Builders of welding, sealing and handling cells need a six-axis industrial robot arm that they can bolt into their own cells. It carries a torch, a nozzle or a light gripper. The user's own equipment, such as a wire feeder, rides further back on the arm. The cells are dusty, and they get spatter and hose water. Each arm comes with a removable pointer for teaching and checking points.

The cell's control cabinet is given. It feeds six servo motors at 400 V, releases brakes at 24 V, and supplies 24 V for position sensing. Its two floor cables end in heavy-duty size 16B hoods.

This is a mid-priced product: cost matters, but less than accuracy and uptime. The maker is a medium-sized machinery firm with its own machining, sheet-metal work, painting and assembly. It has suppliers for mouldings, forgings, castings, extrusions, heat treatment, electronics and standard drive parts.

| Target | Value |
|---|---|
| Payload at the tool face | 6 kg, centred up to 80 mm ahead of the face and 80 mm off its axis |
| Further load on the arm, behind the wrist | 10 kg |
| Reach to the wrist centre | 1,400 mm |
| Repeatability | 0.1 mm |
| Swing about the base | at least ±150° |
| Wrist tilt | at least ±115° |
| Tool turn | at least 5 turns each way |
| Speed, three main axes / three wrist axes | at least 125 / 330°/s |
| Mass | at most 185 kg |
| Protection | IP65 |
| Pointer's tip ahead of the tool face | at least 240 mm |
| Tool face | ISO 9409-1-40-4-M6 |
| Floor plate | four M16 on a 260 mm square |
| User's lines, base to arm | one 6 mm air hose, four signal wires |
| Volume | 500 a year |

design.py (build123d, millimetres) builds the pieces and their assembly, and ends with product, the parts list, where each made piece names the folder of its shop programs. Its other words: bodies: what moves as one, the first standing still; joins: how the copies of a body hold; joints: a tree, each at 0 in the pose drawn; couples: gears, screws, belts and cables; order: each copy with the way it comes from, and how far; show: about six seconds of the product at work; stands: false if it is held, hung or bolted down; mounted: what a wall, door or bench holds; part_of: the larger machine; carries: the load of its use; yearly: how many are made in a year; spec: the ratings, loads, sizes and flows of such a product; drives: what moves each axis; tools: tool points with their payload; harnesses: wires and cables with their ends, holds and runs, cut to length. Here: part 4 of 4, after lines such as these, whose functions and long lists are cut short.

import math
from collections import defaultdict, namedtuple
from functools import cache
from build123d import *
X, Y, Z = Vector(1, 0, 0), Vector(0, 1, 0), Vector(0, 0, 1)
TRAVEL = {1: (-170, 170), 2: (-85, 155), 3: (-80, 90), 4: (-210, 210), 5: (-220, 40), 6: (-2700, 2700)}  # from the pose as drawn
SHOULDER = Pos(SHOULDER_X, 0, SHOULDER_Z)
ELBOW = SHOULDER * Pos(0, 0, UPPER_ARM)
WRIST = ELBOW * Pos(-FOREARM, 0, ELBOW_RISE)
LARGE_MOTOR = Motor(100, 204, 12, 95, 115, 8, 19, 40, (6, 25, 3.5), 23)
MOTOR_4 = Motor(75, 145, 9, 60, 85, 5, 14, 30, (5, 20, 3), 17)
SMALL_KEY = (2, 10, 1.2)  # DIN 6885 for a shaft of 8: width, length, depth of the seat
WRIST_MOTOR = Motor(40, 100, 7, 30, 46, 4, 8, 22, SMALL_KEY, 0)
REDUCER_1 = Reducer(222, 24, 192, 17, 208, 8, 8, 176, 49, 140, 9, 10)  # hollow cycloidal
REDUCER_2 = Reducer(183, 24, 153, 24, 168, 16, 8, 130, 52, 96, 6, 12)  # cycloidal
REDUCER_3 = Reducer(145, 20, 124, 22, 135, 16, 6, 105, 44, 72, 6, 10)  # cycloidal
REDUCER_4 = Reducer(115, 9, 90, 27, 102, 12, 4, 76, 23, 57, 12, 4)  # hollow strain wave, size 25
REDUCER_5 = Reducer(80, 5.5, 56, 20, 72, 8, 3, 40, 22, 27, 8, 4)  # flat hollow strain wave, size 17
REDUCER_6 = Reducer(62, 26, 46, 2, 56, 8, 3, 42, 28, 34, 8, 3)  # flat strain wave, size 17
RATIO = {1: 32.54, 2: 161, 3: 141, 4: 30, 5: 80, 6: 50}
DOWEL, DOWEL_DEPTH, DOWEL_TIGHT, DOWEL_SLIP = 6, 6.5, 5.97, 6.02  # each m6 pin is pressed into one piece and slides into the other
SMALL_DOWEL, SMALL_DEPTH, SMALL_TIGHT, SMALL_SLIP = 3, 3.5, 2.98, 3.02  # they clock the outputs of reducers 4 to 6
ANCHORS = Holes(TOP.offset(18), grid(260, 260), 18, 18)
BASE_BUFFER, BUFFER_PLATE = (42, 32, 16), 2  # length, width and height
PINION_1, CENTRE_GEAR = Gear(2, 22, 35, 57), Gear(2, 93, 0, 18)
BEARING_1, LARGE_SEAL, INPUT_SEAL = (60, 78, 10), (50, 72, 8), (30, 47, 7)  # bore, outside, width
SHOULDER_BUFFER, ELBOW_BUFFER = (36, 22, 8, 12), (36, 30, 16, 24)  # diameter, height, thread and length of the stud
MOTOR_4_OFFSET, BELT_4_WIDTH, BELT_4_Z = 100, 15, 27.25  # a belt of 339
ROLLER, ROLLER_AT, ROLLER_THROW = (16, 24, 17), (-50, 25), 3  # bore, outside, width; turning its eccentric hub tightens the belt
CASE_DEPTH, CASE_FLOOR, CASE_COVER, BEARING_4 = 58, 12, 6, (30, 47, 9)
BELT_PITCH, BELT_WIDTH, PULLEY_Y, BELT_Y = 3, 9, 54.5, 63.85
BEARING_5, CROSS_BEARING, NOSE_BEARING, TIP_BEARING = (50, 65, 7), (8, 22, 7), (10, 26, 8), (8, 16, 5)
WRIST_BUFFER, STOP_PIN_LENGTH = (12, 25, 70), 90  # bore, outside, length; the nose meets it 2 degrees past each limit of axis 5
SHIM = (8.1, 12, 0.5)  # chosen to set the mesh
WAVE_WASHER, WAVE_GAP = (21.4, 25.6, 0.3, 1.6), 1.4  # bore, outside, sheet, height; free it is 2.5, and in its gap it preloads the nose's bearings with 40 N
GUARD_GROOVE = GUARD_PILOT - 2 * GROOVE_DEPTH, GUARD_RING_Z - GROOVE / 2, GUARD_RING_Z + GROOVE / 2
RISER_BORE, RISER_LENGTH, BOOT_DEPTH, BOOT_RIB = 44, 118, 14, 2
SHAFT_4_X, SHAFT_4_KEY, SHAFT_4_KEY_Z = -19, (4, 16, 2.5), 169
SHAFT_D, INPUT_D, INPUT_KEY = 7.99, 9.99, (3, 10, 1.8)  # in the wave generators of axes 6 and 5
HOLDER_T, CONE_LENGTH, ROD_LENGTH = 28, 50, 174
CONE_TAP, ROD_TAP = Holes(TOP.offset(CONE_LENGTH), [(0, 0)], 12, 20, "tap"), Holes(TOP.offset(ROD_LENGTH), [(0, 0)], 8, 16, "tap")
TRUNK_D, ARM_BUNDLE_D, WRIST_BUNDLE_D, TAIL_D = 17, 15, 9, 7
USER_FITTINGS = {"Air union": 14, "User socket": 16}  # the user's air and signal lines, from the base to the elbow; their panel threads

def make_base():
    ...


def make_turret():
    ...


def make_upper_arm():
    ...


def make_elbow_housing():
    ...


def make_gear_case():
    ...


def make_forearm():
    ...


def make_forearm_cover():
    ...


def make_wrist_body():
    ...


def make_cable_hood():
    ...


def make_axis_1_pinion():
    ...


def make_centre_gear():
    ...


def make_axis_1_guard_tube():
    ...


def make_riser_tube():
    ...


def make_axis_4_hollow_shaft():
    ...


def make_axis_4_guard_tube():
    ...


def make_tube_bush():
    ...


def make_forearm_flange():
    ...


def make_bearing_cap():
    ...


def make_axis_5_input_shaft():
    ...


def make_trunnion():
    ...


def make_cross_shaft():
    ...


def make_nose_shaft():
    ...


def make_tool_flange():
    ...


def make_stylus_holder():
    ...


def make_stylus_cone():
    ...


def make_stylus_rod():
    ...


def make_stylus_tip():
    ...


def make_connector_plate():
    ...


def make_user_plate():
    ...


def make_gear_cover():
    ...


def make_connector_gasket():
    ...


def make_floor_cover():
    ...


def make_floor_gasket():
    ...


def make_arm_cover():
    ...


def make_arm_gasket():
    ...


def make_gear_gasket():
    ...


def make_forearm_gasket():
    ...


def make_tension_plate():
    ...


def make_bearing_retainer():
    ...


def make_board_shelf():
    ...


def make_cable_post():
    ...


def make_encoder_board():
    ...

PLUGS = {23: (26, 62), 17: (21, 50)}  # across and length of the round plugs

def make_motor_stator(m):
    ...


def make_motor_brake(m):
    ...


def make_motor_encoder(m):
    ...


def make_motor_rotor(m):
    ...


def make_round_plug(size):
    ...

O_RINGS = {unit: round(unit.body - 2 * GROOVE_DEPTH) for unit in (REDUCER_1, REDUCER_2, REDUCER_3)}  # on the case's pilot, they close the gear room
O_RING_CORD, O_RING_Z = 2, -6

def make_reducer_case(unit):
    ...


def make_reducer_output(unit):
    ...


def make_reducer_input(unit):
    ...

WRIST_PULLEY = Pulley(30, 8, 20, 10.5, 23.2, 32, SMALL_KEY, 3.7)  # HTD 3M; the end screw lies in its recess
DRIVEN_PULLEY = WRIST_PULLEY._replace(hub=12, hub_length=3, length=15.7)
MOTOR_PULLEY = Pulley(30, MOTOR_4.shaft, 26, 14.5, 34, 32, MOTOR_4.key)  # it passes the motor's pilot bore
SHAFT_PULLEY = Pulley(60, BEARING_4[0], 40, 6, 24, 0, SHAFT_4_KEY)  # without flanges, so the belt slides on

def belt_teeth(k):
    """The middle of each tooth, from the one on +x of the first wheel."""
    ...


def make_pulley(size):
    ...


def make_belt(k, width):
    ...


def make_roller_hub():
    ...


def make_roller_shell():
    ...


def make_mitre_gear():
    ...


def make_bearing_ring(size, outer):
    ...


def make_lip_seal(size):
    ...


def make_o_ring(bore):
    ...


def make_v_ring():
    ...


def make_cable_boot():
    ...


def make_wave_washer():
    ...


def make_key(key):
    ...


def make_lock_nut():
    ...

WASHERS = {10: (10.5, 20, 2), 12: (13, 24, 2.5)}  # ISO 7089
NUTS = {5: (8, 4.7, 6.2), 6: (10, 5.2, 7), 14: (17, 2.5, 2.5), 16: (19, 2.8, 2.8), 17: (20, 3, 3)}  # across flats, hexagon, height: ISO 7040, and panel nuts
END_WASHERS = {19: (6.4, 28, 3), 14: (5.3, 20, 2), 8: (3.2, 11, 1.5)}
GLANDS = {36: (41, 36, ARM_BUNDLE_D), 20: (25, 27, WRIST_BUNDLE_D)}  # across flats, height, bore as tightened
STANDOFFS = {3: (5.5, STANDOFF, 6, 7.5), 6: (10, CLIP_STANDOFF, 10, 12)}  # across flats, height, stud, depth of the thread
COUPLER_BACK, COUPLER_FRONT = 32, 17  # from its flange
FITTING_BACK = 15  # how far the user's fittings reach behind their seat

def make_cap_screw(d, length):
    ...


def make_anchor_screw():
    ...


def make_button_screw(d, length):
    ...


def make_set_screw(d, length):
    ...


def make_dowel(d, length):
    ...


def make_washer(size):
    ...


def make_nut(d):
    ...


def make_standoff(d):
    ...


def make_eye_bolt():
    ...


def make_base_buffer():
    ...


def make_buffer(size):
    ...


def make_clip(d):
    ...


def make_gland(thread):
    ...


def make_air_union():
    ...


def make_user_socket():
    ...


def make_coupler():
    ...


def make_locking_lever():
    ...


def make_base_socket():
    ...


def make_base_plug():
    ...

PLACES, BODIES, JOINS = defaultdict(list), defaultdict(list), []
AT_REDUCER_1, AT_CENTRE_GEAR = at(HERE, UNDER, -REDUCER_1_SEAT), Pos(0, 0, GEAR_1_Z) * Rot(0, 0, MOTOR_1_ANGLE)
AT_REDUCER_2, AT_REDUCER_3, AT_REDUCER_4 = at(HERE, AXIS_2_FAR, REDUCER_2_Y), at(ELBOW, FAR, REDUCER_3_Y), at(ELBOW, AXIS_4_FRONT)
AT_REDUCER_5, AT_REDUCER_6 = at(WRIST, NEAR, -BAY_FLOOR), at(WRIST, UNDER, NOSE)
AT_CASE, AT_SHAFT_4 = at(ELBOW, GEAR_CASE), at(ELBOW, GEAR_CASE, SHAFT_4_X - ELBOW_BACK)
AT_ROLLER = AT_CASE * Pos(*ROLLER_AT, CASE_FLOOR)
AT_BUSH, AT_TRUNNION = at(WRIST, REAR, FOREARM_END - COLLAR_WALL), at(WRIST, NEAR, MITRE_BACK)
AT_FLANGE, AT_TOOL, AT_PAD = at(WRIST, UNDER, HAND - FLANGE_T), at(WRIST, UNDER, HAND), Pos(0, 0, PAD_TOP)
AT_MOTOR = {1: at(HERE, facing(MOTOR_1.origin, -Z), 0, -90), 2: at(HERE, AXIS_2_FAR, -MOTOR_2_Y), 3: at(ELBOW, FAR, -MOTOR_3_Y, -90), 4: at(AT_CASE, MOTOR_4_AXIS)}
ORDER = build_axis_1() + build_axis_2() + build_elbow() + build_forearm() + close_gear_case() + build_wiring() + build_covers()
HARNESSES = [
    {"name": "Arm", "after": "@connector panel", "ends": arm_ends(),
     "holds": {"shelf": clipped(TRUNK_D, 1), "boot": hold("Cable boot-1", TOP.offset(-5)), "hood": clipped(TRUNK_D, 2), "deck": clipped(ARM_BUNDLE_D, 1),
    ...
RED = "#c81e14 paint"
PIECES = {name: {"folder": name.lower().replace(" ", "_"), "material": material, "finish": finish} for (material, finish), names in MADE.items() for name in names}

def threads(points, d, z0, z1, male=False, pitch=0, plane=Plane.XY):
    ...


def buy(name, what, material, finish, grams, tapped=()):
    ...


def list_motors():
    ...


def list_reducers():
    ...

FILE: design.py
def list_small_parts():
    for name in PLACES:
        if "crew M" in name:
            standard = "ISO7380" if name.startswith("Button") else "ISO4762"
            PIECES[name] = {"bought": f"{standard} {name.split()[-1]}", "finish": RED if name in ("Button screw M4x12", "Screw M4x16") else "blackened steel"}
    buy("Anchor screw", "socket head screw M16, 8.8, length to suit the floor plate", "steel", "blackened steel", 70, threads(CENTRE, 16, 0, -ANCHORS.depth, True))
    PIECES["Anchor screw"]["hosted"] = True
    for ring_name, share in (("outer ring", 0.6), ("inner ring", 0.4)):
        for number, size, grams in ((6812, BEARING_1, 100), (6906, BEARING_4, 50), (6810, BEARING_5, 50)):
            buy(f"Bearing {number} {ring_name}", "thin section ball bearing {} x {} x {}, sealed, clearance C3".format(*size), "bearing steel", "ground steel", share * grams)
        for number in (608, 688, 6000):
            PIECES[f"Bearing {number} {ring_name}"] = {"bought": f"BEARING {number}"}
    for size, grams in ((LARGE_SEAL, 38), (INPUT_SEAL, 16)):
        buy(f"Lip seal {size[0]}", "rotary shaft seal {} x {} x {}, type A, FKM".format(*size), "rubber FKM", "black rubber", grams)
    for bore in (*O_RINGS.values(), round(GUARD_GROOVE[0])):
        PIECES[f"O-ring {bore}"] = {"bought": f"ORING {bore}x{O_RING_CORD}"}
    for (width, length, _), grams in ((LARGE_MOTOR.key, 6.7), (MOTOR_4.key, 3.7), (SHAFT_4_KEY, 1.9), (INPUT_KEY, 0.7), (SMALL_KEY, 0.3)):
        buy(f"Key {width}x{length}", f"parallel key DIN6885 A {width} x {width} x {length}, steel C45", "steel C45", "bright steel", grams)
    for k, width in ((4, BELT_4_WIDTH), (5, BELT_WIDTH), (6, BELT_WIDTH)):
        length = len(belt_teeth(k)) * BELT_PITCH
        buy(f"Axis {k} belt", f"timing belt HTD 3M, {width} wide, endless, {length} long", "rubber", "black rubber", round(length * width / 450))
    for shaft, size in END_WASHERS.items():
        buy(f"End washer {size[1]}", "shaft end washer {} x {} x {}".format(*size), "steel", "blackened steel", max(shaft - 8, 1))
    buy("Base buffer", "polyurethane stop buffer {} x {} x {} with two holes, on a steel plate".format(*BASE_BUFFER), "TPU", "black rubber", 40)
    for name, size, kind, grams in (("Shoulder", SHOULDER_BUFFER, "plate", 32), ("Elbow", ELBOW_BUFFER, "core of 18 with a foot plate, grade 10.9", 170)):
        buy(f"{name} buffer", "polyurethane stop buffer {} x {} with stud M{} x {}, on a steel {}".format(*size, kind), "TPU", "black rubber", grams,
            threads(CENTRE, size[2], 0, -size[3], True))
    for d in WASHERS:
        PIECES[f"Washer M{d}"] = {"bought": f"ISO7089 M{d}", "finish": "blackened steel"}
    for d in (5, 6):
        PIECES[f"Nut M{d}"] = {"bought": f"ISO7040 M{d}"}
    buy("V-ring", "V-ring shaft seal 20 A, NBR", "rubber NBR", "black rubber", 1.3)
    buy("Cable boot", f"split ribbed sealing plug for a bore of {RISER_BORE} and a cable of {TRUNK_D}, IP67", "rubber EPDM", "black rubber", 30)
    buy("Wrist buffer", "polyurethane buffer sleeve {} x {} x {}, 90 Shore A".format(*WRIST_BUFFER), "TPU", "black rubber", 32)
    buy("Wave washer", "wave spring washer for bearing 6000, {1} x {0} x {2}, 40 N".format(*WAVE_WASHER), "spring steel", "bright steel", 0.4)
    PIECES["Wave washer"]["flexible"] = True
    buy("Shim", "shim ring {:.0f} x {} x {}, steel".format(*SHIM), "steel", "bright steel", 0.25)
    for d in (TRUNK_D, ARM_BUNDLE_D, WRIST_BUNDLE_D, TAIL_D):
        buy(f"Cable clip {d}", f"P-clip {d} mm, heavy nylon, M6", "PA6", "black plastic", 4)
    for thread in GLANDS:
        buy(f"Gland M{thread}", f"split cable gland M{thread} x 1.5, nylon, IP68", "PA6", "black plastic", thread - 6, threads(CENTRE, thread, 0, -6, True, 1.5))
    for size in PLUGS:
        buy(f"Plug M{size}", f"M{size} servo plug, keyed, screened, IP67", "zinc", "nickel" if size > 20 else "dark grey paint", 5 * size, threads(CENTRE, size, -9, 0, pitch=1))
    for name, size, grams in (("Pulley", WRIST_PULLEY, 26), ("Driven pulley", DRIVEN_PULLEY, 19)):
        buy(name, f"timing pulley HTD 3M, {size.teeth} teeth, {BELT_WIDTH} mm belt, hub {size.hub}, stepped bore {size.bore} with keyway", "aluminium 6061", "aluminium", grams)
    for name, size, grams in (("Motor pulley", MOTOR_PULLEY, 37), ("Shaft pulley", SHAFT_PULLEY, 88)):
        buy(name, f"timing pulley HTD 3M, {size.teeth} teeth, {BELT_4_WIDTH} mm belt, bore {size.bore} with keyway", "aluminium 6061", "aluminium", grams)
    for part, grams in (("hub", 45), ("shell", 30)):
        buy(f"Tension roller {part}", "belt tension roller {1} x {2}, sealed ball bearing on an eccentric hub".format(*ROLLER), "steel", "bright steel", grams)
    buy("Coupler M17", "M17 servo coupler for a panel, keyed, screened, IP67", "zinc", "nickel", 55, threads(CENTRE, 17, 0, -COUPLER_FRONT, True, 1))
    buy("Panel nut M17", "thin panel nut M17x1, hexagon {}, {} thick, brass".format(*NUTS[17]), "brass", "nickel", 3, threads(CENTRE, 17, 0, NUTS[17][1], pitch=1))
    buy("Mitre gear", "mitre bevel gear, module 1, 20 teeth, bore 8 with keyway, hardened and lapped", "alloy steel", "blackened steel", 18)
    buy("Lock nut", "self-locking shaft nut KM6, M30 x 1.5", "steel", "bright steel", 43, threads(CENTRE, 30, 0, 7, pitch=1.5))
    for name, d, grams in (("Standoff", 3, 2), ("Clip standoff", 6, 18)):
        _, height, stud, depth = STANDOFFS[d]
        buy(name, f"hexagon standoff M{d} x {height}, male and female", "brass", "nickel", grams, threads(CENTRE, d, 0, -stud, True) + threads(CENTRE, d, height, height - depth))
    buy("Eye bolt", "eye bolt DIN580 M10, 230 kg, steel C15E, zinc-plated", "steel", "zinc steel", 110, threads(CENTRE, 10, 0, -17, True))
    buy("Oil plug", "taper screw plug DIN906 M10x1, with sealant", "steel", "zinc steel", 3, threads(CENTRE, 10, 0, -8, True, 1))
    connector = "heavy-duty connector 16B, 40 pins, 500 V 16 A, IP65, bulkhead housing with its gaskets, levers, hood and gland"
    for name, grams in (("socket", 210), ("plug", 330)):
        buy(f"Base {name}", connector, "aluminium", "light grey paint", grams)
    buy("Locking lever", connector, "stainless spring steel 301", "bright steel", 11)
    PIECES["Locking lever"]["flexible"] = True
    for name, what, pitch, grams in (("Air union", "push-in bulkhead union for 6 mm hose, 10 bar", 1, 28), ("User socket", "bulkhead feed-through M12 A, 5 pins, IP67", 1.5, 21)):
        d = USER_FITTINGS[name]
        buy(name, f"{what}, with sealing ring", "brass", "nickel", grams, threads(CENTRE, d, 0, -FITTING_BACK, True, pitch))
        buy(f"Panel nut M{d}", "thin panel nut M{}x{}, hexagon {}, {} thick, brass".format(d, pitch, *NUTS[d]), "brass", "nickel", 2.5, threads(CENTRE, d, 0, NUTS[d][1], pitch=pitch))
    PIECES["Dowel"] = {"bought": f"ISO2338 {DOWEL}x{2 * DOWEL}"}
    PIECES["Small dowel"] = {"bought": f"ISO2338 {SMALL_DOWEL}x{2 * SMALL_DOWEL}"}
    buy("Stop pin", f"hardened dowel pin {WRIST_BUFFER[0]} m6 x {STOP_PIN_LENGTH}, steel, ISO 8734", "steel", "ground steel", 79)


CENTRE = [(0, 0)]
list_motors()
list_reducers()
list_small_parts()
PIECES["Stylus holder"]["threads"] = threads(CENTRE, 12, HOLDER_T, -5)
PIECES["Stylus cone"]["threads"] = threads(CENTRE, 12, -4, -18, True) + threads(CENTRE, 12, CONE_LENGTH, CONE_LENGTH - CONE_TAP.depth)
PIECES["Stylus rod"]["threads"] = threads(CENTRE, 12, -4, -18, True) + threads(CENTRE, 8, ROD_LENGTH, ROD_LENGTH - ROD_TAP.depth)
PIECES["Stylus tip"]["threads"] = threads(CENTRE, 8, -3, -14, True)


def copies(name, piece):
    return [place * piece for place in PLACES[name]]


def hinge(name, on, moves, place, axis, travel=None):
    return {"name": name, "type": "hinge", "on": on, "moves": moves, "at": list(place.position), "axis": list(axis)} | ({"range": travel} if travel else {})


def geared(follows, k, sense):
    return {"follows": follows, "drive": f"axis {k}", "ratio": sense * RATIO[k], "between": [f"Reducer {k} input-1", f"Reducer {k} {'carrier' if k < 4 else 'output'}-1"], "unit": True}


def drive(k, name, number, rated, peak, speed):
    return {"joint": f"axis {k}", "by": [f"{name} stator-{number}", f"{name} rotor-{number}"], "rated": rated, "peak": peak, "speed": speed, "brake": True}


def move(seconds, *angles):
    return {"move": {f"axis {k}": angle for k, angle in enumerate(angles, 1)}, "seconds": seconds}


if __name__ == "__main__":
    assembly = Compound(children=[
        *copies("Base", make_base()),  # Base
        *copies("Turret", make_turret()),  # Turret
        *copies("Upper arm", make_upper_arm()),  # Upper arm
        *copies("Elbow housing", make_elbow_housing()),  # Elbow housing
        *copies("Gear case", make_gear_case()),  # Gear case
        *copies("Forearm", make_forearm()),  # Forearm
        *copies("Forearm cover", make_forearm_cover()),  # Forearm cover
        *copies("Cable hood", make_cable_hood()),  # Cable hood
        *copies("Wrist body", make_wrist_body()),  # Wrist body
        *copies("Axis 1 pinion", make_axis_1_pinion()),  # Axis 1 pinion
        *copies("Centre gear", make_centre_gear()),  # Centre gear
        *copies("Riser tube", make_riser_tube()),  # Riser tube
        *copies("Axis 4 hollow shaft", make_axis_4_hollow_shaft()),  # Axis 4 hollow shaft
        *copies("Axis 5 input shaft", make_axis_5_input_shaft()),  # Axis 5 input shaft
        *copies("Cross shaft", make_cross_shaft()),  # Cross shaft
        *copies("Nose shaft", make_nose_shaft()),  # Nose shaft
        *copies("Axis 1 guard tube", make_axis_1_guard_tube()),  # Axis 1 guard tube
        *copies("Axis 4 guard tube", make_axis_4_guard_tube()),  # Axis 4 guard tube
        *copies("Tube bush", make_tube_bush()),  # Tube bush
        *copies("Forearm flange", make_forearm_flange()),  # Forearm flange
        *copies("Bearing cap", make_bearing_cap()),  # Bearing cap
        *copies("Trunnion", make_trunnion()),  # Trunnion
        *copies("Tool flange", make_tool_flange()),  # Tool flange
        *copies("Stylus holder", make_stylus_holder()),  # Stylus holder
        *copies("Stylus cone", make_stylus_cone()),  # Stylus cone
        *copies("Stylus rod", make_stylus_rod()),  # Stylus rod
        *copies("Stylus tip", make_stylus_tip()),  # Stylus tip
        *copies("Connector plate", make_connector_plate()),  # Connector plate
        *copies("User plate", make_user_plate()),  # User plate
        *copies("Board shelf", make_board_shelf()),  # Board shelf
        *copies("Cable post", make_cable_post()),  # Cable post
        *copies("Floor cover", make_floor_cover()),  # Floor cover
        *copies("Tension plate", make_tension_plate()),  # Tension plate
        *copies("Bearing retainer", make_bearing_retainer()),  # Bearing retainer
        *copies("Arm cover", make_arm_cover()),  # Arm cover
        *copies("Gear cover", make_gear_cover()),  # Gear cover
        *copies("Connector gasket", make_connector_gasket()),  # Connector gasket
        *copies("Arm gasket", make_arm_gasket()),  # Arm gasket
        *copies("Floor gasket", make_floor_gasket()),  # Floor gasket
        *copies("Gear gasket", make_gear_gasket()),  # Gear gasket
        *copies("Forearm gasket", make_forearm_gasket()),  # Forearm gasket
        *copies("Encoder board", make_encoder_board()),  # Encoder board
        *copies("Large motor stator", make_motor_stator(LARGE_MOTOR)),  # Large motor stator
        *copies("Large motor brake", make_motor_brake(LARGE_MOTOR)),  # Large motor brake
        *copies("Large motor encoder", make_motor_encoder(LARGE_MOTOR)),  # Large motor encoder
        *copies("Large motor rotor", make_motor_rotor(LARGE_MOTOR)),  # Large motor rotor
        *copies("Motor 4 stator", make_motor_stator(MOTOR_4)),  # Motor 4 stator
        *copies("Motor 4 brake", make_motor_brake(MOTOR_4)),  # Motor 4 brake
        *copies("Motor 4 encoder", make_motor_encoder(MOTOR_4)),  # Motor 4 encoder
        *copies("Motor 4 rotor", make_motor_rotor(MOTOR_4)),  # Motor 4 rotor
        *copies("Wrist motor stator", make_motor_stator(WRIST_MOTOR)),  # Wrist motor stator
        *copies("Wrist motor brake", make_motor_brake(WRIST_MOTOR)),  # Wrist motor brake
        *copies("Wrist motor encoder", make_motor_encoder(WRIST_MOTOR)),  # Wrist motor encoder
        *copies("Wrist motor rotor", make_motor_rotor(WRIST_MOTOR)),  # Wrist motor rotor
        *copies("Reducer 1 case", make_reducer_case(REDUCER_1)),  # Reducer 1 case
        *copies("Reducer 1 carrier", make_reducer_output(REDUCER_1)),  # Reducer 1 carrier
        *copies("Reducer 1 input", make_reducer_input(REDUCER_1)),  # Reducer 1 input
        *copies("Reducer 2 case", make_reducer_case(REDUCER_2)),  # Reducer 2 case
        *copies("Reducer 2 carrier", make_reducer_output(REDUCER_2)),  # Reducer 2 carrier
        *copies("Reducer 2 input", make_reducer_input(REDUCER_2)),  # Reducer 2 input
        *copies("Reducer 3 case", make_reducer_case(REDUCER_3)),  # Reducer 3 case
        *copies("Reducer 3 carrier", make_reducer_output(REDUCER_3)),  # Reducer 3 carrier
        *copies("Reducer 3 input", make_reducer_input(REDUCER_3)),  # Reducer 3 input
        *copies("Reducer 4 case", make_reducer_case(REDUCER_4)),  # Reducer 4 case
        *copies("Reducer 4 output", make_reducer_output(REDUCER_4)),  # Reducer 4 output
        *copies("Reducer 4 input", make_reducer_input(REDUCER_4)),  # Reducer 4 input
        *copies("Reducer 5 case", make_reducer_case(REDUCER_5)),  # Reducer 5 case
        *copies("Reducer 5 output", make_reducer_output(REDUCER_5)),  # Reducer 5 output
        *copies("Reducer 5 input", make_reducer_input(REDUCER_5)),  # Reducer 5 input
        *copies("Reducer 6 case", make_reducer_case(REDUCER_6)),  # Reducer 6 case
        *copies("Reducer 6 output", make_reducer_output(REDUCER_6)),  # Reducer 6 output
        *copies("Reducer 6 input", make_reducer_input(REDUCER_6)),  # Reducer 6 input
        *copies("Bearing 6812 outer ring", make_bearing_ring(BEARING_1, True)),  # Bearing 6812 outer ring
        *copies("Bearing 6812 inner ring", make_bearing_ring(BEARING_1, False)),  # Bearing 6812 inner ring
        *copies("Bearing 6906 outer ring", make_bearing_ring(BEARING_4, True)),  # Bearing 6906 outer ring
        *copies("Bearing 6906 inner ring", make_bearing_ring(BEARING_4, False)),  # Bearing 6906 inner ring
        *copies("Bearing 6810 outer ring", make_bearing_ring(BEARING_5, True)),  # Bearing 6810 outer ring
        *copies("Bearing 6810 inner ring", make_bearing_ring(BEARING_5, False)),  # Bearing 6810 inner ring
        *copies("Bearing 608 outer ring", make_bearing_ring(CROSS_BEARING, True)),  # Bearing 608 outer ring
        *copies("Bearing 608 inner ring", make_bearing_ring(CROSS_BEARING, False)),  # Bearing 608 inner ring
        *copies("Bearing 6000 outer ring", make_bearing_ring(NOSE_BEARING, True)),  # Bearing 6000 outer ring
        *copies("Bearing 6000 inner ring", make_bearing_ring(NOSE_BEARING, False)),  # Bearing 6000 inner ring
        *copies("Bearing 688 outer ring", make_bearing_ring(TIP_BEARING, True)),  # Bearing 688 outer ring
        *copies("Bearing 688 inner ring", make_bearing_ring(TIP_BEARING, False)),  # Bearing 688 inner ring
        *copies("Wave washer", make_wave_washer()),  # Wave washer
        *copies("Shim", make_washer(SHIM)),  # Shim
        *copies("Pulley", make_pulley(WRIST_PULLEY)),  # Pulley
        *copies("Driven pulley", make_pulley(DRIVEN_PULLEY)),  # Driven pulley
        *copies("Motor pulley", make_pulley(MOTOR_PULLEY)),  # Motor pulley
        *copies("Shaft pulley", make_pulley(SHAFT_PULLEY)),  # Shaft pulley
        *copies("Tension roller hub", make_roller_hub()),  # Tension roller hub
        *copies("Tension roller shell", make_roller_shell()),  # Tension roller shell
        *copies("Axis 4 belt", make_belt(4, BELT_4_WIDTH)),  # Axis 4 belt
        *copies("Axis 5 belt", make_belt(5, BELT_WIDTH)),  # Axis 5 belt
        *copies("Axis 6 belt", make_belt(6, BELT_WIDTH)),  # Axis 6 belt
        *copies("Mitre gear", make_mitre_gear()),  # Mitre gear
        *copies("Lip seal 50", make_lip_seal(LARGE_SEAL)),  # Lip seal 50
        *copies("Lip seal 30", make_lip_seal(INPUT_SEAL)),  # Lip seal 30
        *copies("V-ring", make_v_ring()),  # V-ring
        *copies("Cable boot", make_cable_boot()),  # Cable boot
        *copies("O-ring 54", make_o_ring(GUARD_GROOVE[0])),  # O-ring 54
        *copies("O-ring 189", make_o_ring(O_RINGS[REDUCER_1])),  # O-ring 189
        *copies("O-ring 150", make_o_ring(O_RINGS[REDUCER_2])),  # O-ring 150
        *copies("O-ring 121", make_o_ring(O_RINGS[REDUCER_3])),  # O-ring 121
        *copies("Key 6x25", make_key(LARGE_MOTOR.key)),  # Key 6x25
        *copies("Key 5x20", make_key(MOTOR_4.key)),  # Key 5x20
        *copies("Key 4x16", make_key(SHAFT_4_KEY)),  # Key 4x16
        *copies("Key 3x10", make_key(INPUT_KEY)),  # Key 3x10
        *copies("Key 2x10", make_key(SMALL_KEY)),  # Key 2x10
        *copies("Lock nut", make_lock_nut()),  # Lock nut
        *copies("End washer 28", make_washer(END_WASHERS[LARGE_MOTOR.shaft])),  # End washer 28
        *copies("End washer 20", make_washer(END_WASHERS[MOTOR_4.shaft])),  # End washer 20
        *copies("End washer 11", make_washer(END_WASHERS[WRIST_MOTOR.shaft])),  # End washer 11
        *copies("Anchor screw", make_anchor_screw()),  # Anchor screw
        *copies("Dowel", make_dowel(DOWEL, 2 * DOWEL)),  # Dowel
        *copies("Small dowel", make_dowel(SMALL_DOWEL, 2 * SMALL_DOWEL)),  # Small dowel
        *copies("Stop pin", make_dowel(WRIST_BUFFER[0], STOP_PIN_LENGTH)),  # Stop pin
        *copies("Standoff", make_standoff(3)),  # Standoff
        *copies("Clip standoff", make_standoff(6)),  # Clip standoff
        *copies("Eye bolt", make_eye_bolt()),  # Eye bolt
        *copies("Oil plug", make_set_screw(10, 8)),  # Oil plug
        *copies("Base buffer", make_base_buffer()),  # Base buffer
        *copies("Shoulder buffer", make_buffer(SHOULDER_BUFFER)),  # Shoulder buffer
        *copies("Elbow buffer", make_buffer(ELBOW_BUFFER)),  # Elbow buffer
        *copies("Wrist buffer", make_washer(WRIST_BUFFER)),  # Wrist buffer
        *copies("Gland M36", make_gland(36)),  # Gland M36
        *copies("Gland M20", make_gland(20)),  # Gland M20
        *copies("Plug M23", make_round_plug(23)),  # Plug M23
        *copies("Plug M17", make_round_plug(17)),  # Plug M17
        *copies("Coupler M17", make_coupler()),  # Coupler M17
        *copies("Air union", make_air_union()),  # Air union
        *copies("User socket", make_user_socket()),  # User socket
        *copies("Washer M10", make_washer(WASHERS[10])),  # Washer M10
        *copies("Washer M12", make_washer(WASHERS[12])),  # Washer M12
        *copies("Nut M5", make_nut(5)),  # Nut M5
        *copies("Nut M6", make_nut(6)),  # Nut M6
        *copies("Panel nut M14", make_nut(14)),  # Panel nut M14
        *copies("Panel nut M16", make_nut(16)),  # Panel nut M16
        *copies("Panel nut M17", make_nut(17)),  # Panel nut M17
        *copies("Locking lever", make_locking_lever()),  # Locking lever
        *copies("Base socket", make_base_socket()),  # Base socket
        *copies("Base plug", make_base_plug()),  # Base plug
        *copies("Cable clip 17", make_clip(TRUNK_D)),  # Cable clip 17
        *copies("Cable clip 15", make_clip(ARM_BUNDLE_D)),  # Cable clip 15
        *copies("Cable clip 9", make_clip(WRIST_BUNDLE_D)),  # Cable clip 9
        *copies("Cable clip 7", make_clip(TAIL_D)),  # Cable clip 7
        *copies("Button screw M3x8", make_button_screw(3, 8)),  # Button screw M3x8
        *copies("Button screw M4x12", make_button_screw(4, 12)),  # Button screw M4x12
        *copies("Button screw M5x8", make_button_screw(5, 8)),  # Button screw M5x8
        *copies("Button screw M5x10", make_button_screw(5, 10)),  # Button screw M5x10
        *copies("Button screw M5x12", make_button_screw(5, 12)),  # Button screw M5x12
        *copies("Screw M3x8", make_cap_screw(3, 8)),  # Screw M3x8
        *copies("Screw M3x12", make_cap_screw(3, 12)),  # Screw M3x12
        *copies("Screw M3x16", make_cap_screw(3, 16)),  # Screw M3x16
        *copies("Screw M3x20", make_cap_screw(3, 20)),  # Screw M3x20
        *copies("Screw M3x35", make_cap_screw(3, 35)),  # Screw M3x35
        *copies("Screw M4x8", make_cap_screw(4, 8)),  # Screw M4x8
        *copies("Screw M4x10", make_cap_screw(4, 10)),  # Screw M4x10
        *copies("Screw M4x12", make_cap_screw(4, 12)),  # Screw M4x12
        *copies("Screw M4x16", make_cap_screw(4, 16)),  # Screw M4x16
        *copies("Screw M5x12", make_cap_screw(5, 12)),  # Screw M5x12
        *copies("Screw M5x16", make_cap_screw(5, 16)),  # Screw M5x16
        *copies("Screw M5x20", make_cap_screw(5, 20)),  # Screw M5x20
        *copies("Screw M5x40", make_cap_screw(5, 40)),  # Screw M5x40
        *copies("Screw M6x12", make_cap_screw(6, 12)),  # Screw M6x12
        *copies("Screw M6x16", make_cap_screw(6, 16)),  # Screw M6x16
        *copies("Screw M6x20", make_cap_screw(6, 20)),  # Screw M6x20
        *copies("Screw M6x25", make_cap_screw(6, 25)),  # Screw M6x25
        *copies("Screw M6x30", make_cap_screw(6, 30)),  # Screw M6x30
        *copies("Screw M6x35", make_cap_screw(6, 35)),  # Screw M6x35
        *copies("Screw M6x45", make_cap_screw(6, 45)),  # Screw M6x45
        *copies("Screw M8x25", make_cap_screw(8, 25)),  # Screw M8x25
        *copies("Screw M8x35", make_cap_screw(8, 35)),  # Screw M8x35
        *copies("Screw M10x35", make_cap_screw(10, 35)),  # Screw M10x35
        *copies("Screw M12x40", make_cap_screw(12, 40)),  # Screw M12x40
    ])

product = {
    "name": "Six-axis industrial robot arm, 6 kg, 1400 mm",
    "yearly": 500,
    "pieces": PIECES,
    "bodies": {"base": BODIES["base"], **BODIES},
    "joins": JOINS,
    "joints": [
        hinge("axis 1", "base", "turret", AT_REDUCER_1, Z, TRAVEL[1]),
        hinge("axis 2", "turret", "upper arm", SHOULDER, -Y, TRAVEL[2]),
        hinge("axis 3", "upper arm", "elbow", ELBOW, Y, TRAVEL[3]),
        hinge("axis 4", "elbow", "forearm", AT_REDUCER_4, X, TRAVEL[4]),
        hinge("axis 5", "forearm", "wrist", WRIST, -Y, TRAVEL[5]),
        hinge("axis 6", "wrist", "flange", AT_FLANGE, -Z, TRAVEL[6]),
        hinge("centre gear", "turret", "centre gear", AT_CENTRE_GEAR, Z),
        hinge("motor 1", "turret", "rotor 1", AT_MOTOR[1], Z),
        hinge("motor 2", "turret", "rotor 2", AT_MOTOR[2], -Y),
        hinge("motor 3", "elbow", "rotor 3", AT_MOTOR[3], Y),
        hinge("hollow shaft", "elbow", "hollow shaft", AT_CASE, X),
        hinge("motor 4", "elbow", "rotor 4", AT_MOTOR[4], X),
        hinge("tension roller", "elbow", "tension roller", AT_ROLLER, X),
        hinge("input 5", "forearm", "input 5", AT_REDUCER_5, -Y),
        hinge("motor 5", "forearm", "rotor 5", PLACES["Wrist motor rotor"][0], -Y),
        hinge("nose shaft", "wrist", "nose shaft", AT_REDUCER_6, -Z),
        hinge("cross shaft", "wrist", "cross shaft", AT_TRUNNION, -Y),
        hinge("motor 6", "forearm", "rotor 6", PLACES["Wrist motor rotor"][1], -Y),
    ],
    "couples": [
        geared("centre gear", 1, -1), geared("motor 2", 2, 1), geared("motor 3", 3, -1), geared("hollow shaft", 4, -1), geared("input 5", 5, -1), geared("nose shaft", 6, -1),
        {"follows": "motor 1", "drive": "centre gear", "ratio": -CENTRE_GEAR.teeth / PINION_1.teeth, "between": ["Axis 1 pinion-1", "Centre gear-1"]},
        {"follows": "motor 4", "drive": "hollow shaft", "between": ["Motor pulley-1", "Shaft pulley-1"], "belt": "Axis 4 belt-1"},
        {"follows": "tension roller", "drive": "hollow shaft", "between": ["Tension roller shell-1", "Shaft pulley-1"], "belt": "Axis 4 belt-1", "crossed": True},
        {"follows": "motor 5", "drive": "input 5", "between": ["Pulley-1", "Driven pulley-1"], "belt": "Axis 5 belt-1"},
        {"follows": "cross shaft", "drive": "nose shaft", "ratio": -1, "between": ["Mitre gear-1", "Mitre gear-2"]},
        {"follows": "motor 6", "drive": "cross shaft", "between": ["Pulley-2", "Driven pulley-2"], "belt": "Axis 6 belt-1"},  # motor 6 also turns once for each turn of axis 5
    ],
    "drives": [drive(1, "Large motor", 1, 470, 1150, 140), drive(2, "Large motor", 2, 575, 1500, 160), drive(3, "Large motor", 3, 167, 412, 170),
               drive(4, "Motor 4", 1, 27, 50, 450), drive(5, "Wrist motor", 1, 17, 43, 375), drive(6, "Wrist motor", 2, 10, 23, 550) | {"with": "axis 5"}],
    "tools": [{"on": "Tool flange-1", "at": list(AT_TOOL.position), "payload_kg": 6}],
    "carries": [{"on": ["Tool flange-1"], "newtons": 59}, {"on": ["Elbow housing-1"], "newtons": 98}],
    "harnesses": HARNESSES,
    "order": ORDER,
    "show": [move(1, 25, 25, 5, 0, -15, 0), move(0.6, 25, 40, 5, 0, -30, 0), move(0.7, -10, 40, 5, 20, -30, 90), move(0.6, -10, 25, 5, 20, -15, 90),
             move(0.7, 25, 25, 5, 0, -15, 0), move(1.4, -150, -25, 30, 170, -140, 360), move(1.3, 0, 0, 0, 0, 0, 0)],
    "stands": False,
    "mounted": ["Base-1"],
    "part_of": "robot cell with its floor plate and control cabinet",
    "spec": {"grams": 161500, "ip": 65},
}
